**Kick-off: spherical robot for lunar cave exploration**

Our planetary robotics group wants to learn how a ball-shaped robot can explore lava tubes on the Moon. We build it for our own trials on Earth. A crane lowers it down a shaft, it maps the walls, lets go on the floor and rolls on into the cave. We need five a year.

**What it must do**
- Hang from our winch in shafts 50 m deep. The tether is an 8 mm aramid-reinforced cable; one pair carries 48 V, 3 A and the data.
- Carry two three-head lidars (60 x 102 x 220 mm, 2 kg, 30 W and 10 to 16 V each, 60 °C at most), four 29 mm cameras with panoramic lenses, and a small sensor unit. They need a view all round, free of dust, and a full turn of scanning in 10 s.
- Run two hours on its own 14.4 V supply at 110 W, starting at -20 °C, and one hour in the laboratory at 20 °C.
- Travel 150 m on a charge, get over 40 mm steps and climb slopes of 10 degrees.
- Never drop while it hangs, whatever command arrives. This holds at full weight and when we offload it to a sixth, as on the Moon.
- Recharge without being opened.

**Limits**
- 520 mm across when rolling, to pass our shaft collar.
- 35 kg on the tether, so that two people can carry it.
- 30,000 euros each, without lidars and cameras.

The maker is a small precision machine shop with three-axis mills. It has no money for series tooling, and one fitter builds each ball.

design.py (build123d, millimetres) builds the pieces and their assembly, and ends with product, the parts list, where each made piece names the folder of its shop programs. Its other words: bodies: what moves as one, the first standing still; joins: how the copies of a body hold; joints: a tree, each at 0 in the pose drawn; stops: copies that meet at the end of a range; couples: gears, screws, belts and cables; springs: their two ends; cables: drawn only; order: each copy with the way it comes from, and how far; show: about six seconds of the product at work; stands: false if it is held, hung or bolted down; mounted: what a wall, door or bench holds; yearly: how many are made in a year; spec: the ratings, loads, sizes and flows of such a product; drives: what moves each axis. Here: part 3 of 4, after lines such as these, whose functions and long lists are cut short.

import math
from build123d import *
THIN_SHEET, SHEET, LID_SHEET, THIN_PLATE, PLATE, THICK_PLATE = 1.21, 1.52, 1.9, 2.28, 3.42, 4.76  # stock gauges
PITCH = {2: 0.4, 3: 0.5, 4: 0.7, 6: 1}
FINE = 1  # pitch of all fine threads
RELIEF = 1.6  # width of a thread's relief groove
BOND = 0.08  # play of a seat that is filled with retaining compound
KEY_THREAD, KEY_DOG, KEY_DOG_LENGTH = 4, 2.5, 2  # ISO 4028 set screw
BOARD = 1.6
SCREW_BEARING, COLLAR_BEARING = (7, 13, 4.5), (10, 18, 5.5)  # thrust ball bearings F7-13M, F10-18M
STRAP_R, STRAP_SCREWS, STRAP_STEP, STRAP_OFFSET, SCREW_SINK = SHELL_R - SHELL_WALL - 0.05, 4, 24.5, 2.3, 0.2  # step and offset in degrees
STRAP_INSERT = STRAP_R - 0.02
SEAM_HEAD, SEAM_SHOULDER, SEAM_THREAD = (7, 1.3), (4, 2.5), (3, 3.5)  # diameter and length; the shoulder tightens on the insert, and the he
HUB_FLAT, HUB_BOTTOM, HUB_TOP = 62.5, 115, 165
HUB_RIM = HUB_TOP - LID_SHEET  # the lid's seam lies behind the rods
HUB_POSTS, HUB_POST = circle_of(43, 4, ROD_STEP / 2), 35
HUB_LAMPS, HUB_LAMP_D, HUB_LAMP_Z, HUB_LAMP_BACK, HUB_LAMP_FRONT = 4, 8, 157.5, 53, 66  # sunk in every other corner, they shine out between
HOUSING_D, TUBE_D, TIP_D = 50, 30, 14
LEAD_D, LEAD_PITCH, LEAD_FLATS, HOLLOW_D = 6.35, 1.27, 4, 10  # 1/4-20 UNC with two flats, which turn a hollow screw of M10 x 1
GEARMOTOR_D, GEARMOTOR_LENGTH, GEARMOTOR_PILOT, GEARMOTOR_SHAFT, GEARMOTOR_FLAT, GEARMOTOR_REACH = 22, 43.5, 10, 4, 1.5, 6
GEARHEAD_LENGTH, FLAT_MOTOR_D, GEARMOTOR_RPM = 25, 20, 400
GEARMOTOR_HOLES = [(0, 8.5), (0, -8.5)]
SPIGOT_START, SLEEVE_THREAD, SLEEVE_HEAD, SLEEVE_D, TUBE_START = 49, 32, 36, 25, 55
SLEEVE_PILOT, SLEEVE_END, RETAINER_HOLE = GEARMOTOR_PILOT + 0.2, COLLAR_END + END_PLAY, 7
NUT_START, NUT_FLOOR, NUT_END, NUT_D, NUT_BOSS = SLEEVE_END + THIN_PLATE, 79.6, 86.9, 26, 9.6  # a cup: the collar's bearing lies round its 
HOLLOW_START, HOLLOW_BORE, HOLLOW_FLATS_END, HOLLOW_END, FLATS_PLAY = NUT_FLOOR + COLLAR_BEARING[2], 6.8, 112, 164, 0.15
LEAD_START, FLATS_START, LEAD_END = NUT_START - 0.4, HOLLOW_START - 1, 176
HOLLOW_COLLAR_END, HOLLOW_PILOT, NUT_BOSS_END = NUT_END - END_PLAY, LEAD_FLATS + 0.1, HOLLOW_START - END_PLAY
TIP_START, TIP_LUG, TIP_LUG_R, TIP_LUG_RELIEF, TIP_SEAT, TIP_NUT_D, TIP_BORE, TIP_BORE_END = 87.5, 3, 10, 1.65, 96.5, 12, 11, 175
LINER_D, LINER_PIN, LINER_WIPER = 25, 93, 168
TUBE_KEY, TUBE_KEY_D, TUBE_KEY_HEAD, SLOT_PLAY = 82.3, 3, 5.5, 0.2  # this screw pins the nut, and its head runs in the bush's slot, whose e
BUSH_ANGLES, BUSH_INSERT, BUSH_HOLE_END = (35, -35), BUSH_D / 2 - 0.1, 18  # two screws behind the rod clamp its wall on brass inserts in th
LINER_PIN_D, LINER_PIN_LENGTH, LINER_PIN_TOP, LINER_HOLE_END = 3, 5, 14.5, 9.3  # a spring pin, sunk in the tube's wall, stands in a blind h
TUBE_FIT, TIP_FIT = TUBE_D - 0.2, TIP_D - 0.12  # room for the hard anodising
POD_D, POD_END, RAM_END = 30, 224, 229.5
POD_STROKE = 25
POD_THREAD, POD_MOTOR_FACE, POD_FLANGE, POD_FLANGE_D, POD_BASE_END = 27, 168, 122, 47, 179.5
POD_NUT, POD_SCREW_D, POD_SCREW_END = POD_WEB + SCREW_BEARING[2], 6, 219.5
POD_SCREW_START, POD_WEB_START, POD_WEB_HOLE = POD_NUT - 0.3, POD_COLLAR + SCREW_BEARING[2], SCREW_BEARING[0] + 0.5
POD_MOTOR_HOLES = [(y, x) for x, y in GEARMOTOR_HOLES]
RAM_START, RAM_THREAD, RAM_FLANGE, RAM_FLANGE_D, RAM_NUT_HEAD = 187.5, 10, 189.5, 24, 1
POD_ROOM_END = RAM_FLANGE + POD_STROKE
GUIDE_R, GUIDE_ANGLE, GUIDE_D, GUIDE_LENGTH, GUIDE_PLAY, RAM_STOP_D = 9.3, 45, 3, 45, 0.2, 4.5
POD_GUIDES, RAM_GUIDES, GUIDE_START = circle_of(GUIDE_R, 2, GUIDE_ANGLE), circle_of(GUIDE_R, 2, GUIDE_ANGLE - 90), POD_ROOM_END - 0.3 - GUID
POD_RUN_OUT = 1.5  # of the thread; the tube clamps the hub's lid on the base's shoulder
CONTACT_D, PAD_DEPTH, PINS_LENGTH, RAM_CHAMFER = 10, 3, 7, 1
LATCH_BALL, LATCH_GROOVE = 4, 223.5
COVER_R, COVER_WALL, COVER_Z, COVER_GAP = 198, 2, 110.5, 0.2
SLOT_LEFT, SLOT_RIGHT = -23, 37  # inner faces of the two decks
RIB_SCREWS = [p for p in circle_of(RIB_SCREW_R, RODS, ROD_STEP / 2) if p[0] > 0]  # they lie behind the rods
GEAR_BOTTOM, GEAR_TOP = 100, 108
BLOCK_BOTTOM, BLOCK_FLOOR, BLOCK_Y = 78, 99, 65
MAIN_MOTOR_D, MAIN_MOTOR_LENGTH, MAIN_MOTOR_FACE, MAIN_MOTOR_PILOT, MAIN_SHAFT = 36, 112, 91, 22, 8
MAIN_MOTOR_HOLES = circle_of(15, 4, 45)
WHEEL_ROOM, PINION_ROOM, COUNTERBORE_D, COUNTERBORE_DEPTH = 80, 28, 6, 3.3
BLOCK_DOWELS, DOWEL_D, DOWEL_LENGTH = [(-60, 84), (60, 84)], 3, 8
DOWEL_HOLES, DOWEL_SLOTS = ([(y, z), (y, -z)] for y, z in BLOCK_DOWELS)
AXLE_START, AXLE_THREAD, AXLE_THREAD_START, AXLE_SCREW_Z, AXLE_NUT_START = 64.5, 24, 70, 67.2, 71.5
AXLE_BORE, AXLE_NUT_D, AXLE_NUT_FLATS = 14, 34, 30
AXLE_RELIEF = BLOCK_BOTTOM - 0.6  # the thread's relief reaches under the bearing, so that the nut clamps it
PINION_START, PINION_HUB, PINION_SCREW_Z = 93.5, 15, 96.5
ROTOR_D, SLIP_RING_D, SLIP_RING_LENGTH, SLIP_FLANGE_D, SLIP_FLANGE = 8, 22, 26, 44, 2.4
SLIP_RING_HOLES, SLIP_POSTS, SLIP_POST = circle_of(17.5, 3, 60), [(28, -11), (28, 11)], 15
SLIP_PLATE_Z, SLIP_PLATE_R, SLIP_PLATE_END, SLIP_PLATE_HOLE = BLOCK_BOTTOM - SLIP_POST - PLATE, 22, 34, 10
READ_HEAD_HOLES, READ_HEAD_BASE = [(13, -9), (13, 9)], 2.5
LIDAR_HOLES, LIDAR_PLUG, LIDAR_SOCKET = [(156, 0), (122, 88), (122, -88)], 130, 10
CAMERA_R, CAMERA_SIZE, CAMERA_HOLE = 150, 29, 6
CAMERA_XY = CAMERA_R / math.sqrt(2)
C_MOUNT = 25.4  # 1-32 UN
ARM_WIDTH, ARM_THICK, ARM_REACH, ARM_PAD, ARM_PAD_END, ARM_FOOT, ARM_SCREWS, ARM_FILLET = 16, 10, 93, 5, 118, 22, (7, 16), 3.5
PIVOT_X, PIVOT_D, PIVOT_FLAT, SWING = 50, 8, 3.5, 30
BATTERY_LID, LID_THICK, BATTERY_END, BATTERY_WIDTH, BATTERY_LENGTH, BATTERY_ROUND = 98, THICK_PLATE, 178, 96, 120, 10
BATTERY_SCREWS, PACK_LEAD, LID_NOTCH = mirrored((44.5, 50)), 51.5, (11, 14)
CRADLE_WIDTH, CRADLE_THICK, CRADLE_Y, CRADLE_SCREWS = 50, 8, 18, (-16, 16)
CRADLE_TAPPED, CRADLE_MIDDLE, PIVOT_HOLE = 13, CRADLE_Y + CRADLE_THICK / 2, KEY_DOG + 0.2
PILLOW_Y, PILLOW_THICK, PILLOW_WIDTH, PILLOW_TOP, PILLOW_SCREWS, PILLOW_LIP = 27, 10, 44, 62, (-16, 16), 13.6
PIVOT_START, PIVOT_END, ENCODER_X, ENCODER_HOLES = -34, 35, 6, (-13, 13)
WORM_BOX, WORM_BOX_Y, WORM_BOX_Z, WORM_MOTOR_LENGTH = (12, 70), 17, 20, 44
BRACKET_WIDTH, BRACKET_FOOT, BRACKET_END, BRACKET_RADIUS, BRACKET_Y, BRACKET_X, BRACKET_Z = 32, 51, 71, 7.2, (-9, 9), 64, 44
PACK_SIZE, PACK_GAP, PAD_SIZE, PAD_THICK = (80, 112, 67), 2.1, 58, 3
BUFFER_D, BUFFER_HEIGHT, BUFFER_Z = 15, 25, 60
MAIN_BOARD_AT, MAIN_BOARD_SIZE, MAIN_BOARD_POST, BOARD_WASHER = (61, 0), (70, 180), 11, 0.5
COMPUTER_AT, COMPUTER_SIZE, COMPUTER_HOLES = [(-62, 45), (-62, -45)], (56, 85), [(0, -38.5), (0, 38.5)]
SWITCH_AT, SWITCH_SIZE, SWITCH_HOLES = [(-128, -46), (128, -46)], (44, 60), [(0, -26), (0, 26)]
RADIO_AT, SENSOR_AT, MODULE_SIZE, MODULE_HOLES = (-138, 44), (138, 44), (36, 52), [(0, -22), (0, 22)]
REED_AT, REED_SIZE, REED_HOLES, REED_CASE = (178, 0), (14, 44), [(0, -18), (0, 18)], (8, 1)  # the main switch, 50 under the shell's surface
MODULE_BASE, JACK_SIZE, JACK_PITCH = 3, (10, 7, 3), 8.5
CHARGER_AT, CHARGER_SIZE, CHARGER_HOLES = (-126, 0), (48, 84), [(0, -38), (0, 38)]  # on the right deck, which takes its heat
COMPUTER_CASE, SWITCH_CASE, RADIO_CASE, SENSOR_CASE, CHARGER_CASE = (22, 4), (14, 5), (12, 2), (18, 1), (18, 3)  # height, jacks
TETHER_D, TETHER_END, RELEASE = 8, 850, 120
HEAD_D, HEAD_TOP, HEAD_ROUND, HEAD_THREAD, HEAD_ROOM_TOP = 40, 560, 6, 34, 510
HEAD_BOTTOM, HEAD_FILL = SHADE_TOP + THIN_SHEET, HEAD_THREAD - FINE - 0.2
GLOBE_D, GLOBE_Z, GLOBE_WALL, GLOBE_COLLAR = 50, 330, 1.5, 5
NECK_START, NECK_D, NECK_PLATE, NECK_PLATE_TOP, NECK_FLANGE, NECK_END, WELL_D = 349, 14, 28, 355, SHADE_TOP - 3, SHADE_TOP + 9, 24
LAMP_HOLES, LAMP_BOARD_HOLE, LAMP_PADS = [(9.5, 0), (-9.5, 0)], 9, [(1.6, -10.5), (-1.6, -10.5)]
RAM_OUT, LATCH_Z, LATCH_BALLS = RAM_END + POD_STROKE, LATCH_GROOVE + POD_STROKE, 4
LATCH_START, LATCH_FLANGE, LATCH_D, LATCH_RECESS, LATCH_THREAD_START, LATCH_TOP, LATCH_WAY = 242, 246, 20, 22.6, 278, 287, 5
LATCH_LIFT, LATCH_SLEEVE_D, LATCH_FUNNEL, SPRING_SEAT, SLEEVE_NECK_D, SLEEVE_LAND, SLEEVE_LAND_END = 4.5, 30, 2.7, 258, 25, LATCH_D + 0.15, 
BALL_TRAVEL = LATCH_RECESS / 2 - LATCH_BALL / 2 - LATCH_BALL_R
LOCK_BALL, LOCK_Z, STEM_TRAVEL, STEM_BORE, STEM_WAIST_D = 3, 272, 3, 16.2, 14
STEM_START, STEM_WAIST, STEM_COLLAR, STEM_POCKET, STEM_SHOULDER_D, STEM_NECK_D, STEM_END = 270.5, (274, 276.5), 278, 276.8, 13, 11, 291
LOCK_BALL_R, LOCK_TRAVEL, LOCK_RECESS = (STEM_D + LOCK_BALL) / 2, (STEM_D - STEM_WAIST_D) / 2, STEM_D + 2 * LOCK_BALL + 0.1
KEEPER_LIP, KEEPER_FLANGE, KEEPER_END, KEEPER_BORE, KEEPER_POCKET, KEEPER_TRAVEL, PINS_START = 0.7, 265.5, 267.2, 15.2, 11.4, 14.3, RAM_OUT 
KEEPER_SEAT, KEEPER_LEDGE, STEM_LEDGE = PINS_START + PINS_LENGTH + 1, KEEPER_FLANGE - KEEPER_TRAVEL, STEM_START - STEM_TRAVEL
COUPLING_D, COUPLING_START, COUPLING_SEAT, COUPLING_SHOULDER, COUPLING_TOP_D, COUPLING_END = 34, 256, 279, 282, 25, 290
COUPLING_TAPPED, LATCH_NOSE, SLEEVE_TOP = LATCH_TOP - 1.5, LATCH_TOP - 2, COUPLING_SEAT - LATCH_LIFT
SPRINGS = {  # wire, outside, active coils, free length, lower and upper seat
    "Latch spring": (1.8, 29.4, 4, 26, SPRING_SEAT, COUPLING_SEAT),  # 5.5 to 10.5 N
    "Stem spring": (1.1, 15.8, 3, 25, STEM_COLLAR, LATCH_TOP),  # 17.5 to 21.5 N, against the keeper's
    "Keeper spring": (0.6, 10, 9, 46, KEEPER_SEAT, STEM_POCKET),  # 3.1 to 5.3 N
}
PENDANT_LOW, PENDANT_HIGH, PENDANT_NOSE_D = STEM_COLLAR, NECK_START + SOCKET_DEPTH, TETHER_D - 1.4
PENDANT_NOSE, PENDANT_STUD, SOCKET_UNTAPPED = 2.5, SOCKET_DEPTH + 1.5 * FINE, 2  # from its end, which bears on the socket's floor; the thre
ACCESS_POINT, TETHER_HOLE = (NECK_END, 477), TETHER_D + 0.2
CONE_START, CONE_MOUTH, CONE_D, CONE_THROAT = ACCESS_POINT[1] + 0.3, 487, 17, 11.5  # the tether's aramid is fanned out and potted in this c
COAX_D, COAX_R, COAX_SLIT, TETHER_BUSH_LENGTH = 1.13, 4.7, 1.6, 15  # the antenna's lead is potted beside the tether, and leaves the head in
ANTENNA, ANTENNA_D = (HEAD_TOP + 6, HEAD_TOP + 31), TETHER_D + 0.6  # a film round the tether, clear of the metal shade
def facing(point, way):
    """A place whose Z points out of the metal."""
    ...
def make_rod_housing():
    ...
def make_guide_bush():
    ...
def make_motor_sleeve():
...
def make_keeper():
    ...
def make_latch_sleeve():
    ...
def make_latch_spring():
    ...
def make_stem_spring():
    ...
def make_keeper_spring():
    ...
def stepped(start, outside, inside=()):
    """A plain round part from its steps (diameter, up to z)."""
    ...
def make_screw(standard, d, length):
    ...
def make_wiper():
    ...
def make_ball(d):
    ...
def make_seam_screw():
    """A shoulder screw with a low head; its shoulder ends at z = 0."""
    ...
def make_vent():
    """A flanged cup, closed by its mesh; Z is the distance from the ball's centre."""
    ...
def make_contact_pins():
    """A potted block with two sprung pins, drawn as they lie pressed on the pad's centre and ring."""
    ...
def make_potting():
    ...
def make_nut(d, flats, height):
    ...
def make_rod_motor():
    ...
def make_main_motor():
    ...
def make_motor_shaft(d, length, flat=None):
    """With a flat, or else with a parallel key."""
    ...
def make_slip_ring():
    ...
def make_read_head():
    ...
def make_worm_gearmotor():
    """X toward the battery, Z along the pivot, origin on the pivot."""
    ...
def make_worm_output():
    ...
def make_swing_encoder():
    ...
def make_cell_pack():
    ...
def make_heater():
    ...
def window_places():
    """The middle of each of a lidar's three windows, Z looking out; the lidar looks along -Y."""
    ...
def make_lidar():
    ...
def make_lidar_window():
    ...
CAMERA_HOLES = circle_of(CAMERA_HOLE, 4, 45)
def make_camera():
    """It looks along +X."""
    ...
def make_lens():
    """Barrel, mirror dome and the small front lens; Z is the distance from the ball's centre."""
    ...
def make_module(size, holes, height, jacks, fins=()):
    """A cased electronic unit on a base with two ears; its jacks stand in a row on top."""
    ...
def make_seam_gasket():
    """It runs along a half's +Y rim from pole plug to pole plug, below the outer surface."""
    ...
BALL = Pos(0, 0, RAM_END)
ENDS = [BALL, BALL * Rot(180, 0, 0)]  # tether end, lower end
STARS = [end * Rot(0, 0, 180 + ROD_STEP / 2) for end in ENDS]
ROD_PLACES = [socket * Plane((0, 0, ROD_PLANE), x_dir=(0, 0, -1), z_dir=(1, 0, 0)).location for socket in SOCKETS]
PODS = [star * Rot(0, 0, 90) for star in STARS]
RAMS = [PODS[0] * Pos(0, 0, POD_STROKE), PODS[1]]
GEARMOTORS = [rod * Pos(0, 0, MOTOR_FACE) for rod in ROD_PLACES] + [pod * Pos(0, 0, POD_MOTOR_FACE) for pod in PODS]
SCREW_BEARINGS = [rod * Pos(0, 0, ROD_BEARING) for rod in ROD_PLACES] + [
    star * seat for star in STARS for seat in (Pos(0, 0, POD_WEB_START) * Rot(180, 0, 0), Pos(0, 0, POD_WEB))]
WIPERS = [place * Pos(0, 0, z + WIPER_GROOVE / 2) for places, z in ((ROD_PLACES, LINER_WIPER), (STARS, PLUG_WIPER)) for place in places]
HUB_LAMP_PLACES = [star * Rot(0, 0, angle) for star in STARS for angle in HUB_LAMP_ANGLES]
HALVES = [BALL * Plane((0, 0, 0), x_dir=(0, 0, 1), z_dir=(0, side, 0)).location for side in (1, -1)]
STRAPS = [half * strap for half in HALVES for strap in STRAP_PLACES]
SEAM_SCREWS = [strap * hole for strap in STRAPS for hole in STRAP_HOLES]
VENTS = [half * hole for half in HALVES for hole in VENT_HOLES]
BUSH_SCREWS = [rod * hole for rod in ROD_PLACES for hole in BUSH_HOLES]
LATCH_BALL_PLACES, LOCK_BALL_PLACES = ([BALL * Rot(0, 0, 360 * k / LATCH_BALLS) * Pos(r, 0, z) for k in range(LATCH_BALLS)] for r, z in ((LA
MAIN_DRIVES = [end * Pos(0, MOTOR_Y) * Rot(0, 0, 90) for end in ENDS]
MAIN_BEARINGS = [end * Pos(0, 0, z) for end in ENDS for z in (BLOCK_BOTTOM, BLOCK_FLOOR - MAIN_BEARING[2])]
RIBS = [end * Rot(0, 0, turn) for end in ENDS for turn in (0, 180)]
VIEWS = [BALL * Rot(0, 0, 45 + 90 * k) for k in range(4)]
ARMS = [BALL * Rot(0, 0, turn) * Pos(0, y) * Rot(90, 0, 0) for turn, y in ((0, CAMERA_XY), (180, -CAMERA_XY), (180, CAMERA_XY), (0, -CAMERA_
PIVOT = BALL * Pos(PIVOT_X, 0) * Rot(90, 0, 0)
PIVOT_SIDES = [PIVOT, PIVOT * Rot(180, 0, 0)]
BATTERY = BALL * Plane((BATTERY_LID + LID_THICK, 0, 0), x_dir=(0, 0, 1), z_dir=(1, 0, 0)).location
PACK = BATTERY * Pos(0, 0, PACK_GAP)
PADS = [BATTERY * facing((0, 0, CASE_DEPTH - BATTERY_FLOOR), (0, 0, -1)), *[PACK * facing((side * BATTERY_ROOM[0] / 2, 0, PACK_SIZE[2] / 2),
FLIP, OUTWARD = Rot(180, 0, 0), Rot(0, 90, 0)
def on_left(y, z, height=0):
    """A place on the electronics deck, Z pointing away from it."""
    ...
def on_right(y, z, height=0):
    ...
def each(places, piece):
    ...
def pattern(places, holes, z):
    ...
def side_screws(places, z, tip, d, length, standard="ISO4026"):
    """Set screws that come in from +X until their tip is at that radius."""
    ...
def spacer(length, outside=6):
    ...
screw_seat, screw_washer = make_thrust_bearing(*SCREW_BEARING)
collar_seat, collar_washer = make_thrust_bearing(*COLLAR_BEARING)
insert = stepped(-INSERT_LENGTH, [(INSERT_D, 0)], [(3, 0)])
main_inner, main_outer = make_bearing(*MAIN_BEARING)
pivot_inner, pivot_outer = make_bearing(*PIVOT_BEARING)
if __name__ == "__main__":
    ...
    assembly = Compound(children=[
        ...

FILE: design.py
        *each([place * Pos(0, 0, HUB_LAMP_Z) * OUTWARD for place in HUB_LAMP_PLACES], stepped(HUB_LAMP_BACK, [(HUB_LAMP_D, HUB_LAMP_FRONT)])),  # Hub lamp
        *each(ROD_PLACES, make_rod_housing()),  # Rod housing
        *each(ROD_PLACES, make_guide_bush()),  # Guide bush
        *each([hole * Pos(0, 0, BUSH_INSERT) for hole in BUSH_SCREWS], insert),  # Bush insert
        *each([hole * Pos(0, 0, HOUSING_D / 2) for hole in BUSH_SCREWS], make_screw("ISO7380", 3, 6)),  # Bush screw
        *each(ROD_PLACES, make_motor_sleeve()),  # Motor sleeve
        *each(GEARMOTORS, make_rod_motor()),  # Rod motor
        *each(GEARMOTORS, make_motor_shaft(GEARMOTOR_SHAFT, GEARMOTOR_REACH, GEARMOTOR_FLAT)),  # Rod motor shaft
        *each([rod * Pos(0, 0, SLEEVE_END) for rod in ROD_PLACES], make_bearing_retainer()),  # Bearing retainer
        *each(pattern(ROD_PLACES, GEARMOTOR_HOLES, NUT_START - SCREW_SINK), make_screw("ISO10642", 2, 12)),  # Rod motor screw
        *each(SCREW_BEARINGS, screw_seat),  # Screw bearing seat washer
        *each(SCREW_BEARINGS, screw_washer),  # Screw bearing shaft washer
        *each(ROD_PLACES, make_lead_screw()),  # Lead screw
        *each(ROD_PLACES, make_rod_tube()),  # Rod tube
        *each(ROD_PLACES, make_tube_nut()),  # Tube nut
        *side_screws(ROD_PLACES, TUBE_KEY, TUBE_FIT / 2 - 5, TUBE_KEY_D, 5, "ISO4762"),  # Tube key
        *each(ROD_PLACES, make_tube_liner()),  # Tube liner
        *each([rod * Pos(LINER_PIN_TOP, 0, LINER_PIN) * OUTWARD for rod in ROD_PLACES], stepped(-LINER_PIN_LENGTH, [(LINER_PIN_D, 0)], [(0.6 * LINER_PIN_D, 0)])),  # Liner pin
        *each(WIPERS, make_wiper()),  # Wiper
        *each([rod * Pos(0, 0, NUT_FLOOR) for rod in ROD_PLACES], collar_seat),  # Collar bearing seat washer
        *each([rod * Pos(0, 0, NUT_FLOOR) for rod in ROD_PLACES], collar_washer),  # Collar bearing shaft washer
        *each(ROD_PLACES, make_hollow_screw()),  # Hollow screw
        *each(ROD_PLACES, make_tip_nut()),  # Tip nut
        *each(ROD_PLACES, make_tip_rod()),  # Tip rod
        *each(ROD_PLACES, make_port_seal()),  # Port seal
        *each(STARS, make_pod_base()),  # Pod base
        *each(PODS, make_pod_screw()),  # Pod lead screw
        *each([star * Pos(0, 0, POD_NUT) for star in STARS], make_nut(POD_SCREW_D, 10, 3)),  # Pod lock nut
        *each(pattern(STARS, POD_MOTOR_HOLES, POD_BASE_END), make_screw("ISO4762", 2, 16)),  # Pod motor screw

        *each(PODS, make_pod_tube()),  # Pod tube
        *each(RAMS, make_ram()),  # Ram
        *each(RAMS, make_ram_nut()),  # Ram nut
        *each(pattern(STARS, POD_GUIDES, GUIDE_START), stepped(0, [(GUIDE_D, GUIDE_LENGTH)])),  # Ram guide pin
        *each(pattern(STARS, POD_GUIDES, POD_BASE_END), spacer(RAM_START - POD_BASE_END, RAM_STOP_D)),  # Ram stop
        RAMS[1] * make_pod_foot(),  # Pod foot-1
        *each(STARS, make_pole_plug()),  # Pole plug
        *each([star * Pos(0, 0, POD_END) for star in STARS], make_pole_seal()),  # Pole seal
        *each(HALVES, make_shell_half()),  # Shell half
        *each(HALVES, make_seam_gasket()),  # Seam gasket
        *each(STRAPS, make_seam_strap()),  # Seam strap
        *each([hole * Pos(0, 0, STRAP_INSERT) for hole in SEAM_SCREWS], insert),  # Strap insert
        *each([hole * Pos(0, 0, STRAP_INSERT) for hole in SEAM_SCREWS], make_seam_screw()),  # Seam screw
        *each(VENTS, make_vent()),  # Vent
        *each(STARS, make_stub_axle()),  # Stub axle
        *each(STARS, make_bearing_spacer()),  # Bearing spacer
        *each(STARS, make_axle_nut()),  # Axle nut
        *each(STARS, stepped(AXLE_NUT_START - 2, [(AXLE_NUT_D, AXLE_NUT_START)], [(AXLE_THREAD + 0.2, AXLE_NUT_START)])),  # Encoder ring
        *each(ENDS, stepped(SLIP_PLATE_Z - 9.9, [(ROTOR_D, BLOCK_BOTTOM - 4)])),  # Slip ring rotor
        *side_screws(STARS, AXLE_SCREW_Z, ROTOR_D / 2, 3, 4),  # Rotor screw
        *each(MAIN_BEARINGS, main_inner),  # Main bearing inner ring
        *each(MAIN_BEARINGS, main_outer),  # Main bearing outer ring
        *each(ENDS, make_end_block()),  # End block
        *each([drive * Pos(0, 0, MAIN_MOTOR_FACE) for drive in MAIN_DRIVES], make_main_motor()),  # Main motor
        *each([drive * Pos(0, 0, MAIN_MOTOR_FACE) for drive in MAIN_DRIVES], make_motor_shaft(MAIN_SHAFT, GEAR_TOP - MAIN_MOTOR_FACE)),  # Main motor shaft
        *each(pattern(MAIN_DRIVES, MAIN_MOTOR_HOLES, BLOCK_FLOOR - COUNTERBORE_DEPTH), make_screw("ISO4762", 3, 10)),  # Main motor screw
        *each(MAIN_DRIVES, make_pinion()),  # Pinion
        *side_screws([drive * Rot(0, 0, 90) for drive in MAIN_DRIVES], PINION_SCREW_Z, MAIN_SHAFT / 2, 3, 3),  # Pinion screw
        *each([end * Pos(0, 0, SLIP_PLATE_Z) for end in ENDS], make_slip_ring_plate()),  # Slip ring plate
        *each([end * Pos(0, 0, SLIP_PLATE_Z) for end in ENDS], make_slip_ring()),  # Slip ring
        *each([place * FLIP for place in pattern(ENDS, SLIP_RING_HOLES, SLIP_PLATE_Z - SLIP_FLANGE)], make_screw("ISO4762", 3, 6)),  # Slip ring screw
        *each(pattern(ENDS, SLIP_POSTS, SLIP_PLATE_Z + PLATE), spacer(SLIP_POST)),  # Slip plate spacer
        *each([place * FLIP for place in pattern(ENDS, SLIP_POSTS, SLIP_PLATE_Z)], make_screw("ISO4762", 3, 25)),  # Slip plate screw
        *each([end * Pos(0, 0, SLIP_PLATE_Z + PLATE) for end in ENDS], make_read_head()),  # Encoder read head
        *each(pattern(ENDS, READ_HEAD_HOLES, SLIP_PLATE_Z + PLATE + READ_HEAD_BASE), make_screw("ISO4762", 2, 5)),  # Read head screw
        on_right(0, 0, -PLATE) * make_battery_deck(),  # Battery deck-1
        on_right(0, 0, -RIGHT_FACE - LEFT_FACE) * make_electronics_deck(),  # Electronics deck-1
        *each([on_right(y, z, -DOWEL_LENGTH) for y, z in sorted(DOWEL_HOLES + DOWEL_SLOTS)], stepped(0, [(DOWEL_D, DOWEL_LENGTH)])),  # Frame dowel
        *each([deck(y, z) for deck in (on_right, on_left) for y, z in FRAME_SCREWS], make_screw("ISO7380", 4, 10)),  # Frame screw
        *each(ENDS, make_lidar()),  # Lidar
        *each([end * place for end in ENDS for place in window_places()], make_lidar_window()),  # Lidar window
        *each([ARMS[0], ARMS[3]], make_short_camera_arm()),  # Short camera arm
        *each([ARMS[1], ARMS[2]], make_long_camera_arm()),  # Long camera arm
        *each([deck(y, z, ARM_PAD) for deck, face in ((on_right, RIGHT_FACE), (on_left, LEFT_FACE)) for y, z in ARM_HOLES[face]], make_screw("ISO4762", 3, 8)),  # Arm screw
        *each([view * Pos(CAMERA_R, 0) for view in VIEWS], make_camera()),  # Camera
        *each([arm * Pos(CAMERA_XY + x, CAMERA_SIZE / 2 + ARM_PAD) * Rot(-90, 0, 0) for arm in ARMS for x in (-CAMERA_HOLE, CAMERA_HOLE)], make_screw("ISO4762", 3, 10)),  # Camera screw
        *each([view * OUTWARD for view in VIEWS], make_lens()),  # Lens
        on_left(*MAIN_BOARD_AT, MAIN_BOARD_POST) * make_main_board(),  # Main board-1
        *each([on_left(y, z) for y, z in BOARD_POSTS], spacer(MAIN_BOARD_POST)),  # Main board spacer
        *each([on_left(y, z, MAIN_BOARD_POST + BOARD) for y, z in BOARD_POSTS], stepped(0, [(7, BOARD_WASHER)], [(3.2, BOARD_WASHER)])),  # Main board washer
        *each([on_left(y, z, MAIN_BOARD_POST + BOARD + BOARD_WASHER) for y, z in BOARD_POSTS], make_screw("ISO4762", 3, 16)),  # Main board screw
        *each([on_left(*at) for at in COMPUTER_AT], make_module(COMPUTER_SIZE, COMPUTER_HOLES, *COMPUTER_CASE, fins=(10, 15, 20, 25))),  # Computer
        *each([on_left(*at) for at in SWITCH_AT], make_module(SWITCH_SIZE, SWITCH_HOLES, *SWITCH_CASE)),  # Network switch
        on_left(*RADIO_AT) * make_module(MODULE_SIZE, MODULE_HOLES, *RADIO_CASE),  # Radio-1
        on_left(*SENSOR_AT) * make_module(MODULE_SIZE, MODULE_HOLES, *SENSOR_CASE),  # Sensor unit-1
        on_left(*REED_AT) * make_module(REED_SIZE, REED_HOLES, *REED_CASE),  # Main switch-1
        on_right(*CHARGER_AT) * make_module(CHARGER_SIZE, CHARGER_HOLES, *CHARGER_CASE),  # Charger-1
        *each([deck(y, z, MODULE_BASE) for deck, holes in ((on_left, UNIT_SCREWS), (on_right, CHARGER_SCREWS)) for y, z in holes], make_screw("ISO4762", 3, 6)),  # Unit screw
        *each([side * Pos(0, 0, PILLOW_Y) for side in PIVOT_SIDES], make_pillow_block()),  # Pillow block
        *each([on_right(y, z, -PLATE) * FLIP for y, z in PILLOW_HOLES], make_screw("ISO7380", 4, 10)),  # Pillow screw
        *each([side * Pos(0, 0, PILLOW_Y) for side in PIVOT_SIDES], pivot_inner),  # Pivot bearing inner ring
        *each([side * Pos(0, 0, PILLOW_Y) for side in PIVOT_SIDES], pivot_outer),  # Pivot bearing outer ring
        *each(PIVOT_SIDES, stepped(PILLOW_Y - 1, [(10.5, PILLOW_Y)], [(PIVOT_D + 0.1, PILLOW_Y)])),  # Pivot shim
        PIVOT * make_pivot_shaft(),  # Pivot shaft-1
        PIVOT * Pos(0, 0, PIVOT_END) * stepped(0, [(6, 3)]),  # Encoder magnet-1
        PIVOT * Pos(0, 0, PILLOW_Y + PILLOW_THICK) * make_swing_encoder(),  # Swing encoder-1
        *each(pattern([PIVOT], [(ENCODER_X, y) for y in ENCODER_HOLES], PILLOW_Y + PILLOW_THICK + 2), make_screw("ISO4762", 3, 8)),  # Swing encoder screw
        PIVOT * make_worm_gearmotor(),  # Swing motor-1
        PIVOT * make_worm_output(),  # Swing motor output-1
        BALL * Rot(90, 0, 0) * make_torque_bracket(),  # Torque bracket-1
        *each([BALL * Pos(BRACKET_X, y, WORM_BOX_Z + THICK_PLATE) for y in BRACKET_Y], make_screw("ISO4762", 4, 10)),  # Gearbox screw
        *each([on_right(y, z, THICK_PLATE) for y, z in BRACKET_HOLES], make_screw("ISO4762", 4, 12)),  # Bracket screw
        *each([on_right(y, z, -PLATE) * FLIP for y, z in BRACKET_HOLES], make_nut(4, 7, 3.2)),  # Bracket nut
        *each([on_right(0, z) for z in (BUFFER_Z, -BUFFER_Z)], stepped(-4, [(4, 0), (BUFFER_D, BUFFER_HEIGHT)])),  # Swing buffer
        *each([side * Pos(0, 0, CRADLE_Y) for side in PIVOT_SIDES], make_cradle_arm()),  # Cradle arm
        *side_screws([side * Rot(0, 0, 180) for side in PIVOT_SIDES], CRADLE_MIDDLE, PIVOT_FLAT - KEY_DOG_LENGTH, KEY_THREAD, 8, "ISO4028"),  # Cradle set screw
        BATTERY * make_battery_lid(),  # Battery lid-1
        BATTERY * make_battery_case(),  # Battery case-1
        *each(pattern([BATTERY], CRADLE_HOLES, 0), make_screw("ISO10642", 4, 12)),  # Cradle screw
        *each([place * FLIP for place in pattern([BATTERY], BATTERY_SCREWS, -LID_THICK)], make_screw("ISO4762", 3, 10)),  # Battery lid screw
        PACK * make_cell_pack(),  # Battery pack-1
        PACK * facing((0, -PACK_SIZE[1] / 2, PACK_SIZE[2] / 2), (0, -1, 0)) * make_heater(),  # Heater-1
        *each(PADS, make_pack_pad()),  # Pack pad
        BALL * Rot(0, 90, 0) * make_battery_cover(),  # Battery cover-1
        BALL * Rot(0, -90, 0) * make_electronics_cover(),  # Electronics cover-1
        *each(RIBS, make_cover_rib()),  # Cover rib
        *each(pattern(RIBS, RIB_SCREWS, COVER_Z), insert),  # Rib insert
        *each([end * Pos(0, 0, COVER_Z) for end in ENDS], make_end_disc()),  # End disc
        *each(pattern(ENDS, DISC_HOLES, COVER_Z + SHEET), make_screw("ISO7380", 3, 6)),  # Disc screw
        RAMS[0] * stepped(RAM_END - PAD_DEPTH, [(CONTACT_D - BOND, RAM_END)]),  # Contact pad-1
        BALL * make_contact_pins(),  # Contact pins-1
        BALL * make_latch_body(),  # Latch body-1
        *each(LATCH_BALL_PLACES, make_ball(LATCH_BALL)),  # Latch ball
        *each(LOCK_BALL_PLACES, make_ball(LOCK_BALL)),  # Lock ball
        BALL * make_keeper(),  # Keeper-1
        BALL * Pos(0, 0, KEEPER_SEAT) * make_keeper_spring(),  # Keeper spring-1
        BALL * make_load_stem(),  # Load stem-1
        BALL * Pos(0, 0, STEM_COLLAR) * make_stem_spring(),  # Stem spring-1
        BALL * make_latch_sleeve(),  # Latch sleeve-1
        BALL * Pos(0, 0, SPRING_SEAT) * make_latch_spring(),  # Latch spring-1
        BALL * make_coupling(),  # Coupling-1
        BALL * make_pendant(),  # Pendant-1
        BALL * make_lamp_neck(),  # Lamp neck-1
        BALL * Pos(0, 0, NECK_START) * FLIP * make_lamp_board(),  # Lamp board-1
        *each([place * FLIP for place in pattern([BALL], LAMP_HOLES, NECK_START - BOARD)], make_screw("ISO4762", 2, 6)),  # Lamp screw
        BALL * stepped(ANTENNA[0], [(ANTENNA_D, ANTENNA[1])], [(TETHER_D + 0.04, ANTENNA[1])]),  # Antenna-1
        BALL * Pos(0, 0, GLOBE_Z) * make_lamp_globe(),  # Lamp globe-1
        BALL * make_shade(),  # Shade-1
        BALL * make_tether_head(),  # Tether head-1
        BALL * stepped(ACCESS_POINT[0], [(HEAD_FILL, ACCESS_POINT[1])]),  # Access point-1
        BALL * make_tether_cone(),  # Tether cone-1
        BALL * Pos(0, 0, HEAD_TOP - TETHER_BUSH_LENGTH) * make_tether_bush(),  # Tether bush-1
        BALL * make_potting(),  # Potting-1
        BALL * stepped(CONE_MOUTH, [(TETHER_D, TETHER_END)]),  # Tether-1
    ])


# ---- The product


def copies(name, first=1, last=None):
    return [f"{name}-{k}" for k in range(first, (last or first) + 1)]


def share(name, count, k):
    """The k-th lot of so many copies."""
    return copies(name, count * (k - 1) + 1, count * k)


def numbered(k, *names):
    return [f"{name}-{k}" for name in names]


def all_of(counts):
    return [copy for name, count in counts.items() for copy in copies(name, 1, count)]


def point(place, *at):
    return [round(v, 3) for v in (place * Pos(*at)).position]


def way(place, *along):
    return [round(v, 6) for v in (place * Pos(*along)).position - place.position]


def put(names, side=None, travel=20):
    return {"put": [names] if isinstance(names, str) else names, **({"from": list(side), "travel": travel} if side else {})}


def group(name, *steps):
    return {"group": name, "steps": list(steps)}


def thread(male, d, start, end, pitch=FINE):
    return {"male": male, "d": d, "pitch": pitch, "from": [0, 0, start], "to": [0, 0, end]}


def tapped(d, mouths, inward):
    return [{"male": False, "d": d, "pitch": PITCH[d], "from": list(mouth), "to": list(Vector(mouth) + Vector(inward))} for mouth in mouths]


def made(name, material, finish, *threads, **more):
    return {name: {"folder": name.lower().replace(" ", "_"), "material": material, "finish": finish, **({"threads": list(threads)} if threads else {}), **more}}


def unit(bought, material, finish, grams, *threads):
    return {"bought": bought, "material": material, "finish": finish, "grams": grams, **({"threads": list(threads)} if threads else {})}


ALUMINIUM, SHEET_ALUMINIUM, STAINLESS, HARD_STAINLESS, BRONZE = "aluminium 6061-T6", "aluminium 5052-H32", "stainless steel 303", "stainless steel 420", "phosphor bronze"
GREY, DARK, BLACK = "#8a8a8a anodised aluminium", "#444446 anodised aluminium", "#1c1c1e paint"
ROD_MOTOR = f"flat brushless motor 20 mm 14 V 1.8 A with built-in driver and Hall pulse output, two-stage planetary gearbox 28:1 22 mm, 0.39 N m at {GEARMOTOR_RPM} rpm"
MAIN_MOTOR = "brushless motor 12 V 36 mm with planetary gearbox 35:1, 2.8 N m, Hall sensors, encoder and power-off brake 0.2 N m"
SWING_MOTOR = "DC motor 12 V with self-locking worm gearbox and hollow output, 5 N m, EMI suppression"
SLIP_RING = "capsule slip ring 22 mm, 12 ways of 2 A"
LIDAR = "three-head lidar scanner, 98 x 38 degrees, 10 to 16 V 30 W"
STANDARD = {  # screws without a locking patch go in with medium-strength locking compound, which is cured before any polycarbonate is fitted
    "ISO4762 M2x5": ["Read head screw"], "ISO4762 M2x6": ["Lamp screw"], "ISO4762 M2x16": ["Pod motor screw"], "ISO4762 M3x5": ["Tube key"],
    "ISO4762 M3x6": ["Slip ring screw", "Unit screw"], "ISO4762 M3x8": ["Arm screw", "Swing encoder screw"],
    "ISO4762 M3x10": ["Main motor screw", "Camera screw", "Battery lid screw"], "ISO4762 M3x16": ["Main board screw"], "ISO4762 M3x25": ["Slip plate screw"],
    "ISO4762 M3x40": ["Hub board screw"], "ISO4762 M4x10": ["Gearbox screw"], "ISO4762 M4x12": ["Bracket screw"], "ISO4762 M4x16": ["Axle screw"],
    "ISO7380 M3x6 with locking patch": ["Disc screw", "Bush screw"], "ISO7380 M4x10 with locking patch": ["Frame screw", "Pillow screw"],
    "ISO10642 M2x12": ["Rod motor screw"], "ISO10642 M3x6": ["Outer socket screw"], "ISO10642 M3x8": ["Inner socket screw"], "ISO10642 M4x12": ["Cradle screw"],
    "ISO4026 M3x3": ["Pinion screw"], "ISO4026 M3x4": ["Rotor screw"], "ISO4032 M4": ["Bracket nut"], "ISO7089 M3": ["Main board washer"],
    "ISO2338 3x8": ["Frame dowel"], "ISO4035 M6": ["Pod lock nut"], "INSERT M3x4": ["Rib insert", "Strap insert", "Bush insert"],
    "ORING 13.5x1.5": ["Wiper"], "BALL 4": ["Latch ball"], "BALL 3": ["Lock ball"], "BEARING 688": ["Pivot bearing inner ring", "Pivot bearing outer ring"],
    "BEARING 6805": ["Main bearing inner ring", "Main bearing outer ring"],
}
PIECES = {
    **made("Hub", ALUMINIUM, GREY), **made("Hub lid", SHEET_ALUMINIUM, GREY), **made("Hub board", "FR4", "green plastic"),
    **made("Rod housing", ALUMINIUM, GREY, thread(False, SLEEVE_THREAD, SPIGOT_START, TUBE_START)),
    **made("Guide bush", "acetal (POM)", "#8a8a8a plastic"),  # PEEK on a flight model
    **made("Motor sleeve", ALUMINIUM, "aluminium", thread(True, SLEEVE_THREAD, SPIGOT_START + RELIEF, TUBE_START - 0.5)),
    **made("Lead screw", STAINLESS, "stainless steel", thread(True, LEAD_D, LEAD_START, LEAD_END, LEAD_PITCH)), **made("Bearing retainer", "stainless steel 304", "stainless steel"),
    **made("Rod tube", ALUMINIUM, GREY), **made("Tube liner", "acetal (POM)", "#8a8a8a plastic"),
    **made("Tube nut", BRONZE, "bronze", thread(False, LEAD_D, NUT_START, NUT_BOSS_END, LEAD_PITCH)),
    **made("Hollow screw", BRONZE, "bronze", thread(True, HOLLOW_D, HOLLOW_COLLAR_END + RELIEF, HOLLOW_END)),
    **made("Tip nut", STAINLESS, "stainless steel", thread(False, HOLLOW_D, TIP_START, TIP_SEAT - 0.2)), **made("Tip rod", "aluminium 7075-T6", GREY),
    **made("Port seal", "silicone", "clear"),
    **made("Pod base", ALUMINIUM, "aluminium", thread(True, POD_THREAD, HUB_RIM + POD_RUN_OUT, POD_BASE_END)),
    **made("Pod lead screw", STAINLESS, "stainless steel", thread(True, POD_SCREW_D, POD_SCREW_START, POD_SCREW_END)),
    **made("Pod tube", ALUMINIUM, GREY, thread(False, POD_THREAD, HUB_TOP + POD_RUN_OUT, POD_BASE_END + 1)),
    **made("Ram", HARD_STAINLESS, "stainless steel", thread(False, RAM_THREAD, RAM_START, RAM_START + 7)),
    **made("Ram nut", BRONZE, "bronze", thread(True, RAM_THREAD, RAM_START + RELIEF, RAM_START + 6.5), thread(False, POD_SCREW_D, RAM_START - RAM_NUT_HEAD, RAM_START + 6.5)),
    **made("Pod foot", STAINLESS, "stainless steel"),
    **made("Shell half", "PC", "clear"), **made("Seam strap", "PC", "clear"), **made("Pole plug", "PC", "clear"), **made("Pole seal", "silicone", "clear"),
    **made("Stub axle", "alloy steel 42CrMo4", "blackened steel", thread(True, AXLE_THREAD, AXLE_THREAD_START, AXLE_RELIEF)),
    **made("Axle nut", STAINLESS, "stainless steel", thread(False, AXLE_THREAD, AXLE_NUT_START, BLOCK_BOTTOM)), **made("Pinion", "alloy steel 42CrMo4", "blackened steel"),
    **made("Bearing spacer", STAINLESS, "stainless steel"), **made("End block", ALUMINIUM, "aluminium"), **made("Slip ring plate", SHEET_ALUMINIUM, "aluminium"),
    **made("Battery deck", SHEET_ALUMINIUM, DARK), **made("Electronics deck", SHEET_ALUMINIUM, DARK), **made("End disc", SHEET_ALUMINIUM, DARK),
    **made("Short camera arm", ALUMINIUM, "aluminium"), **made("Long camera arm", ALUMINIUM, "aluminium"), **made("Main board", "FR4", "green plastic"),
    **made("Pillow block", ALUMINIUM, "aluminium"), **made("Pivot shaft", STAINLESS, "stainless steel"), **made("Torque bracket", SHEET_ALUMINIUM, "aluminium"),
    **made("Cradle arm", ALUMINIUM, "aluminium"), **made("Battery lid", ALUMINIUM, "aluminium"), **made("Battery case", ALUMINIUM, "aluminium"), **made("Pack pad", "foam", "black rubber"),
    **made("Battery cover", "ABS", "#58585a plastic"), **made("Electronics cover", "ABS", "#58585a plastic"), **made("Cover rib", "PETG", "black plastic"),
    **made("Latch body", HARD_STAINLESS, "stainless steel", thread(True, LATCH_D, LATCH_THREAD_START, LATCH_NOSE)),
    **made("Latch sleeve", HARD_STAINLESS, "blackened steel"), **made("Keeper", BRONZE, "bronze"),
    **{name: piece for spring in SPRINGS for name, piece in made(spring, "stainless steel 304", "stainless steel").items()},
    **made("Load stem", HARD_STAINLESS, "stainless steel", thread(False, TETHER_D, PENDANT_LOW + SOCKET_UNTAPPED, STEM_END)),
    **made("Coupling", ALUMINIUM, DARK, thread(False, LATCH_D, COUPLING_SEAT, COUPLING_TAPPED)),
    **made("Pendant", "stainless steel 304", "#d9a648 paint", *[thread(True, TETHER_D, end + inward * PENDANT_NOSE, end + inward * PENDANT_STUD) for end, inward in ((PENDANT_LOW, 1), (PENDANT_HIGH, -1))]),
    **made("Lamp neck", ALUMINIUM, "aluminium", thread(True, HEAD_THREAD, HEAD_BOTTOM, NECK_END), thread(False, TETHER_D, NECK_START, PENDANT_HIGH - SOCKET_UNTAPPED)),
    **made("Tether bush", "PA12", "#444446 plastic"),
    **made("Lamp board", "FR4", "white plastic"), **made("Lamp globe", "PA12", "white plastic"), **made("Tether cone", ALUMINIUM, "aluminium"),
    **made("Shade", SHEET_ALUMINIUM, BLACK, inside="#c8c8c8 paint"), **made("Tether head", ALUMINIUM, DARK, thread(False, HEAD_THREAD, HEAD_BOTTOM + 1.5, HEAD_BOTTOM + 9)),
    **{name: {"bought": bought} for bought, names in STANDARD.items() for name in names},
    **{name: {"bought": f"round spacer 6 x 3.2 x {length}", "material": "aluminium", "finish": "aluminium"}
       for name, length in (("Hub board spacer", HUB_POST), ("Slip plate spacer", SLIP_POST), ("Main board spacer", MAIN_BOARD_POST))},
    "Ram stop": {"bought": f"round spacer {RAM_STOP_D} x 3.2 x {RAM_START - POD_BASE_END:g}", "material": "stainless steel", "finish": "stainless steel"},
    "Ram guide pin": unit(f"hardened dowel pin {GUIDE_D} m6 x {GUIDE_LENGTH}", "steel", "steel", 2.5),
    "Liner pin": unit(f"slotted spring pin ISO 8752 {LINER_PIN_D} x {LINER_PIN_LENGTH}", "stainless steel", "stainless steel", 0.2),
    "Cradle set screw": unit("hardened socket set screw with dog point, ISO 4028 M4 x 8", "steel", "blackened steel", 0.56, thread(True, KEY_THREAD, 0, KEY_DOG_LENGTH - 8, PITCH[KEY_THREAD])),
    "Seam screw": unit("low-head socket shoulder screw 4 x 2.5, M3, with nylon locking patch", "stainless steel", "stainless steel", 0.8, thread(True, SEAM_THREAD[0], 0, -SEAM_THREAD[1], PITCH[3])),
    "Vent": unit("flanged breather vent 25 mm with 10 um stainless mesh, 0.5 l/s at 1 kPa", "plastic", "#b8b8b8 plastic", 1.5),
    **{f"{name} {washer}": unit(f"thrust ball bearing F{bore}-{outside}M, {bore} x {outside} x {height}, greased", "steel", "steel", round(grams * part, 1))
       for name, (bore, outside, height), grams in (("Screw bearing", SCREW_BEARING, 2.1), ("Collar bearing", COLLAR_BEARING, 5.2)) for washer, part in (("seat washer", 0.65), ("shaft washer", 0.35))},
    "Hub lamp": unit("white LED lamp 8 mm with driver, 12 to 16 V 1 W", "aluminium", "#9a9a9a paint", 1.5),
    # Rod motor, Screw bearing and Wiper also serve the two pods
    "Rod motor": unit(ROD_MOTOR, "steel", "stainless steel", 72, *tapped(2, [(x, y, 0) for x, y in GEARMOTOR_HOLES], (0, 0, -5))),
    "Rod motor shaft": unit(ROD_MOTOR, "steel", "steel", 1.2),
    "Main motor": unit(MAIN_MOTOR, "steel", "black paint", 560, *tapped(3, [(x, y, 0) for x, y in MAIN_MOTOR_HOLES], (0, 0, -7.5))),
    "Main motor shaft": unit(MAIN_MOTOR, "steel", "steel", 8),
    "Swing motor": unit(SWING_MOTOR, "zinc", "zinc steel", 380, *tapped(4, [(BRACKET_X - PIVOT_X, WORM_BOX_Z, z) for z in BRACKET_Y], (0, -8, 0))),
    "Swing motor output": unit(SWING_MOTOR, "steel", "steel", 28),
    "Slip ring": unit(SLIP_RING, "plastic", "black plastic", 28), "Slip ring rotor": unit(SLIP_RING, "plastic", "black plastic", 3),
    "Encoder ring": unit("magnetic ring for an absolute encoder, 34 x 24 x 2", "steel", "blackened steel", 5),
    "Encoder read head": unit("read head of an absolute ring encoder, SSI, 3.3 V", "plastic", "black plastic", 2),
    "Swing encoder": unit("on-axis absolute encoder module, PWM, 3.3 V", "plastic", "black plastic", 5),
    "Encoder magnet": unit("encoder magnet 6 x 3, NdFeB N35, diametrically magnetised", "steel", "steel", 0.64),
    "Pivot shim": {"bought": "shim ring 8 x 10.5 x 1", "material": "steel", "finish": "steel"},
    "Swing buffer": unit("rubber buffer 15 x 25 with M4 stud", "rubber", "black rubber", 8, thread(True, 4, 0, -4, PITCH[4])),

    "Lidar": unit(LIDAR, "aluminium", "#9a9a9a paint", 2000, *[t for x, inward in ((SLOT_LEFT, 8), (SLOT_RIGHT, -8)) for t in tapped(4, [(x, -y, z) for y, z in LIDAR_HOLES], (inward, 0, 0))]),
    "Lidar window": unit(LIDAR, "glass", "#0c0c0e plastic", 8),
    "Camera": unit("USB3 camera 29 mm, C mount, 12 bit, 5 V 2.5 W", "aluminium", "black paint", 55, *tapped(3, [(x, y, CAMERA_SIZE / 2) for x, y in CAMERA_HOLES], (0, 0, -6)),
                   {"male": False, "d": C_MOUNT, "pitch": 0.794, "from": [CAMERA_SIZE / 2, 0, 0], "to": [CAMERA_SIZE / 2 - 5, 0, 0]}),
    "Lens": unit("bifocal panoramic lens, 360 x 100 degrees, C mount", "glass", "#b4b0d0 plastic", 120, thread(True, C_MOUNT, CAMERA_R + CAMERA_SIZE / 2, CAMERA_R + CAMERA_SIZE / 2 - 4, 0.794)),
    "Computer": unit("cased single-board computer with FPGA and heat sink, 5 V 7 W", "aluminium", "black paint", 150),
    "Network switch": unit("five-port Ethernet switch module, 5 V 1 W", "plastic", "black plastic", 35),
    "Radio": unit("Wi-Fi radio module with a stop output, 5 V 2 W", "plastic", "blue plastic", 25),
    "Sensor unit": unit("inertial, temperature, dust and radiation sensor unit, 5 V 0.5 W", "plastic", "white plastic", 45),
    "Main switch": unit("bistable reed switch in a flanged case, 30 V 0.5 A, set and reset by 4 mT", "plastic", "black plastic", 6),
    "Battery pack": unit("lithium-ion battery 4S6P 18650, 14.4 V 21 Ah, with protection board, fuse, thermistor and a keyed XT60 lead", "plastic", "blue plastic", 1280),
    "Heater": unit("polyimide foil heater 14 V 10 W with thermostat and thermal fuse", "plastic", "orange plastic", 2),
    "Seam gasket": unit("self-adhesive clear silicone strip 3 x 1, 40 Shore 00", "silicone", "clear", 2.4),  # so soft that it puts only 20 N on a seam screw
    "Contact pad": unit("concentric two-pole contact pad 10 x 3, gold-plated, 48 V 5 A", "plastic", "gold", 0.6),
    "Contact pins": unit("two-pole spring-pin contact block 10 x 7, gold-plated, 48 V 5 A", "plastic", "black plastic", 1.2),
    "Charger": unit("potted charger 48 V to 16 V 8 A with input fuse, reverse blocking and line modem", "aluminium", "black paint", 140),
    "Access point": unit("potted Wi-Fi access point 48 V 5 W with line modem, fuse and a 14 V outlet", "plastic", "black plastic", 90),
    "Antenna": unit("adhesive film antenna 2.4 GHz, 25 x 25", "plastic", "#d9a648 plastic", 0.3),
    "Potting": unit("epoxy potting resin", "plastic", "#c8b070 plastic", 1.7),
    "Tether": unit("aramid-reinforced hybrid tether cable 8 mm, power and data", "plastic", "#d9a648 plastic", 17),
}

ROD_COUNT = len(ROD_PLACES)
ROD_NUMBERS, BALL_NUMBERS, SIDES = range(1, ROD_COUNT + 1), range(1, LATCH_BALLS + 1), (1, 2)
SIDE_NAMES = {1: "tether", 2: "lower"}
PLUS_X, MINUS_X, PLUS_Y, MINUS_Y, PLUS_Z, MINUS_Z = (1, 0, 0), (-1, 0, 0), (0, 1, 0), (0, -1, 0), (0, 0, 1), (0, 0, -1)


def pod_bearings(washer, k):
    return copies(f"Screw bearing {washer}", ROD_COUNT + 2 * k - 1, ROD_COUNT + 2 * k)


BODIES = {
    "outer": all_of({"Hub": 2, "Hub lid": 2, "Hub board": 2, "Hub board spacer": 8, "Hub board screw": 8, "Hub lamp": 2 * HUB_LAMPS, "Axle screw": 12, "Outer socket screw": ROD_COUNT, "Inner socket screw": ROD_COUNT,
                     "Rod housing": ROD_COUNT, "Guide bush": ROD_COUNT, "Bush screw": len(BUSH_SCREWS), "Bush insert": len(BUSH_SCREWS), "Motor sleeve": ROD_COUNT, "Bearing retainer": ROD_COUNT, "Port seal": ROD_COUNT, "Rod motor screw": 2 * ROD_COUNT,
                     "Rod motor": ROD_COUNT + 2, "Screw bearing seat washer": ROD_COUNT + 4, "Pod base": 2, "Pod motor screw": 4, "Pod tube": 2, "Ram guide pin": 4, "Ram stop": 4, "Pole plug": 2, "Pole seal": 2,
                     "Shell half": 2, "Seam gasket": 2, "Seam strap": len(STRAPS), "Strap insert": len(SEAM_SCREWS), "Seam screw": len(SEAM_SCREWS), "Vent": len(VENTS),
                     "Stub axle": 2, "Bearing spacer": 2, "Axle nut": 2, "Encoder ring": 2, "Slip ring rotor": 2, "Rotor screw": 2, "Main bearing inner ring": 4})
    + copies("Wiper", ROD_COUNT + 1, ROD_COUNT + 2),
    "inner": all_of({"Battery deck": 1, "Electronics deck": 1, "End block": 2, "Main bearing outer ring": 4, "Main motor": 2, "Main motor screw": 8, "Slip ring plate": 2, "Slip ring": 2,
                     "Slip ring screw": 6, "Slip plate spacer": 4, "Slip plate screw": 4, "Encoder read head": 2, "Read head screw": 4, "Frame dowel": 4, "Frame screw": 2 * len(FRAME_SCREWS),
                     "Lidar": 2, "Lidar window": 6, "Short camera arm": 2, "Long camera arm": 2, "Arm screw": 8, "Camera": 4, "Camera screw": 8, "Lens": 4, "Main board": 1,
                     "Main board spacer": len(BOARD_POSTS), "Main board washer": len(BOARD_POSTS), "Main board screw": len(BOARD_POSTS),
                     "Computer": 2, "Network switch": 2, "Radio": 1, "Sensor unit": 1, "Main switch": 1, "Charger": 1, "Unit screw": len(UNIT_SCREWS + CHARGER_SCREWS),
                     "Pillow block": 2, "Pillow screw": 4, "Pivot bearing outer ring": 2, "Swing encoder": 1, "Swing encoder screw": 2, "Swing motor": 1, "Torque bracket": 1, "Gearbox screw": 2,
                     "Bracket screw": 2, "Bracket nut": 2, "Swing buffer": 2, "Battery cover": 1, "Electronics cover": 1, "Cover rib": 4, "Rib insert": 16, "End disc": 2, "Disc screw": 2 * len(DISC_HOLES)}),
    "battery": all_of({"Battery case": 1, "Battery lid": 1, "Battery pack": 1, "Heater": 1, "Pack pad": 4, "Battery lid screw": 4, "Cradle screw": 4, "Cradle arm": 2, "Cradle set screw": 2,
                       "Pivot shaft": 1, "Pivot shim": 2, "Pivot bearing inner ring": 2, "Encoder magnet": 1, "Swing motor output": 1}),
    "tether ram": ["Ram-1", "Ram nut-1", "Contact pad-1"],
    "lower ram": ["Ram-2", "Ram nut-2", "Pod foot-1"],
    "tether end": all_of({"Tether": 1, "Potting": 1, "Tether cone": 1, "Tether head": 1, "Access point": 1, "Antenna": 1, "Shade": 1, "Lamp neck": 1, "Lamp board": 1, "Lamp screw": 2, "Lamp globe": 1,
                          "Tether bush": 1, "Pendant": 1, "Load stem": 1}),
    "latch": numbered(1, "Latch body", "Coupling", *SPRINGS),
    "latch sleeve": ["Latch sleeve-1"],
    "keeper": ["Keeper-1", "Contact pins-1"],
    **{f"{row} ball {k}": [f"{row.title()} ball-{k}"] for row in ("latch", "lock") for k in BALL_NUMBERS},
}
SLACK = {"load stem": -STEM_TRAVEL}
UNLOCKED = {f"lock ball {k}": -LOCK_TRAVEL for k in BALL_NUMBERS}
BALLS_OUT = {f"latch ball {k}": BALL_TRAVEL for k in BALL_NUMBERS}
LIFTED = {**SLACK, **UNLOCKED, "latch sleeve": LATCH_LIFT}
SLEEVE_DOWN = -7.7  # the tether pod's position when the sleeve meets the shell
JOINTS = [
    # The pod comes in once the ball stands on the floor and the tether is slack; that opens the latch, and the crane lifts the tether's end
    {"name": "tether pod", "type": "slide", "on": "outer", "moves": "tether ram", "at": point(BALL, 0, 0, POD_ROOM_END), "axis": PLUS_Z, "range": [-POD_STROKE, 0], "after": {"release": RELEASE}},
    {"name": "release", "type": "slide", "on": "tether ram", "moves": "latch", "at": point(BALL, 0, 0, LATCH_Z), "axis": PLUS_Z, "range": [0, RELEASE],
     "after": {**LIFTED, **BALLS_OUT}, "comes_out": True, "holds_by": ["Latch ball-1", "Ram-1"]},
    {"name": "load stem", "type": "slide", "on": "latch", "moves": "tether end", "at": point(BALL, 0, 0, STEM_COLLAR), "axis": PLUS_Z, "range": [-STEM_TRAVEL, 0], "holds_by": "load"},
    *[{"name": f"lock ball {k}", "type": "slide", "on": "latch", "moves": f"lock ball {k}", "at": point(place, 0, 0, 0), "axis": way(place, 1, 0, 0), "range": [-LOCK_TRAVEL, 0],
       "after": SLACK, "holds_by": "load"} for k, place in zip(BALL_NUMBERS, LOCK_BALL_PLACES)],
    {"name": "latch sleeve", "type": "slide", "on": "latch", "moves": "latch sleeve", "at": point(BALL, 0, 0, LATCH_Z), "axis": PLUS_Z, "range": [0, LATCH_LIFT], "after": {**SLACK, **UNLOCKED}},
    *[{"name": f"latch ball {k}", "type": "slide", "on": "latch", "moves": f"latch ball {k}", "at": point(place, 0, 0, 0), "axis": way(place, 1, 0, 0), "range": [0, BALL_TRAVEL],
       "after": LIFTED, "holds_by": "load"} for k, place in zip(BALL_NUMBERS, LATCH_BALL_PLACES)],
    {"name": "keeper", "type": "slide", "on": "latch", "moves": "keeper", "at": point(BALL, 0, 0, KEEPER_SEAT), "axis": PLUS_Z, "range": [-KEEPER_TRAVEL, STEM_LEDGE - KEEPER_END],
     "after": {**LIFTED, **BALLS_OUT, "release": RELEASE}},
    {"name": "lower pod", "type": "slide", "on": "outer", "moves": "lower ram", "at": point(BALL, 0, 0, -POD_ROOM_END), "axis": MINUS_Z, "range": [0, POD_STROKE]},
    {"name": "main rotation", "type": "hinge", "on": "outer", "moves": "inner", "at": point(BALL, 0, 0, 0), "axis": PLUS_Z},
    {"name": "battery swing", "type": "hinge", "on": "inner", "moves": "battery", "at": point(PIVOT, 0, 0, 0), "axis": PLUS_Y, "range": [-SWING, SWING]},
]
# All lead screws, flats and guides run in PFPE grease with MoS2, which spares polycarbonate, at a friction of 0.12.
# Rod: 0.39 N m on both threads gives 260 N, less 35 for wipers and guides, and 15 mm/s at the foot (140 N at a friction of 0.2).
#   A step of 181 takes 95 of stroke and 6.3 s: 29 mm/s, or 200 m in the battery's two hours.
#   At full reach the tube keeps 31 of guide and the tip 24, both in acetal: 90 N along and 90 N across the foot take 0.32 N m.
# Pod: the same motor gives 710 N on its single thread (490 N at a friction of 0.2); the ball weighs 270 N on Earth.
# Main rotation: 2.8 N m through 72 : 18 gives 10.6 N m from either motor; the lower motor and its brake work alongside the listed one
#   The battery puts the ball's mass centre about 12 off the axis, which rolls it up 3 degrees. The rods lift it over steps, and push it up 5 degrees; it is no climber of slopes.
DRIVES = [{"joint": "battery swing", "by": ["Swing motor-1", "Swing motor output-1"], "rated": 5, "peak": 7, "speed": 20, "brake": True},
          {"joint": "main rotation", "by": ["Main motor-1", "Main motor shaft-1"], "rated": 10.6, "peak": 21, "speed": 60, "brake": True}]
COUPLES = []
STOPS = [{"joint": "latch sleeve", "at": at, "between": ["Latch sleeve-1", stop]} for at, stop in ((0, "Latch body-1"), (LATCH_LIFT, "Coupling-1"))]
STOPS += [{"joint": "load stem", "at": at, "between": ["Load stem-1", stop]} for at, stop in ((-STEM_TRAVEL, "Latch body-1"), (0, "Coupling-1"))]
STOPS += [{"joint": "keeper", "at": at, "between": ["Keeper-1", stop]} for at, stop in ((-KEEPER_TRAVEL, "Latch body-1"), (STEM_LEDGE - KEEPER_END, "Load stem-1"))]
STOPS += [{"joint": f"lock ball {k}", "at": at, "between": [f"Lock ball-{k}", stop]} for k in BALL_NUMBERS for at, stop in ((-LOCK_TRAVEL, "Load stem-1"), (0, "Latch sleeve-1"))]
STOPS += [{"joint": f"latch ball {k}", "at": at, "between": [f"Latch ball-{k}", stop]} for k in BALL_NUMBERS for at, stop in ((0, "Ram-1"), (BALL_TRAVEL, "Latch sleeve-1"))]
JOINS = [["Potting-1", "Tether-1", "glue"], ["Potting-1", "Tether cone-1", "glue"], ["Access point-1", "Lamp neck-1", "glue"], ["Lamp globe-1", "Lamp neck-1", "glue"], ["Antenna-1", "Tether-1", "glue"],
         ["Tether bush-1", "Tether head-1", "glue"], ["Contact pins-1", "Keeper-1", "glue"], ["Contact pad-1", "Ram-1", "glue"], ["Pod foot-1", "Ram-2", "glue"], ["Encoder magnet-1", "Pivot shaft-1", "glue"], ["Heater-1", "Battery pack-1", "glue"]]
JOINS += [[*pair, "glue"] for pair in (("Latch body-1", "Coupling-1"), ("Pendant-1", "Load stem-1"), ("Pendant-1", "Lamp neck-1"), ("Lamp neck-1", "Tether head-1"))]  # locking compound
JOINS += [[copy, f"Shell half-{k}", "glue"] for k in SIDES for copy in (*share("Seam strap", 2, k), *share("Vent", len(VENT_HOLES), k), f"Seam gasket-{k}")]  # polyurethane; the gasket is self-adhesive
JOINS += [[insert, f"Seam strap-{k}", "press"] for k in range(1, len(STRAPS) + 1) for insert in share("Strap insert", STRAP_SCREWS, k)]  # set with heat
JOINS += [[lamp, f"Hub-{k}", "glue"] for k in SIDES for lamp in share("Hub lamp", HUB_LAMPS, k)]
JOINS += [[pad, "Battery case-1", "glue"] for pad in copies("Pack pad", 1, 3)] + [["Pack pad-4", "Battery lid-1", "glue"]]
JOINS += [[f"Cover rib-{k}", ("Electronics cover-1", "Battery cover-1")[k % 2], "glue"] for k in range(1, 5)]
JOINS += [[insert, f"Cover rib-{k}", "press"] for k in range(1, 5) for insert in share("Rib insert", 4, k)]  # set with heat
JOINS += [[f"Frame dowel-{k}", f"End block-{1 + k % 2}", "press"] for k in range(1, 5)]
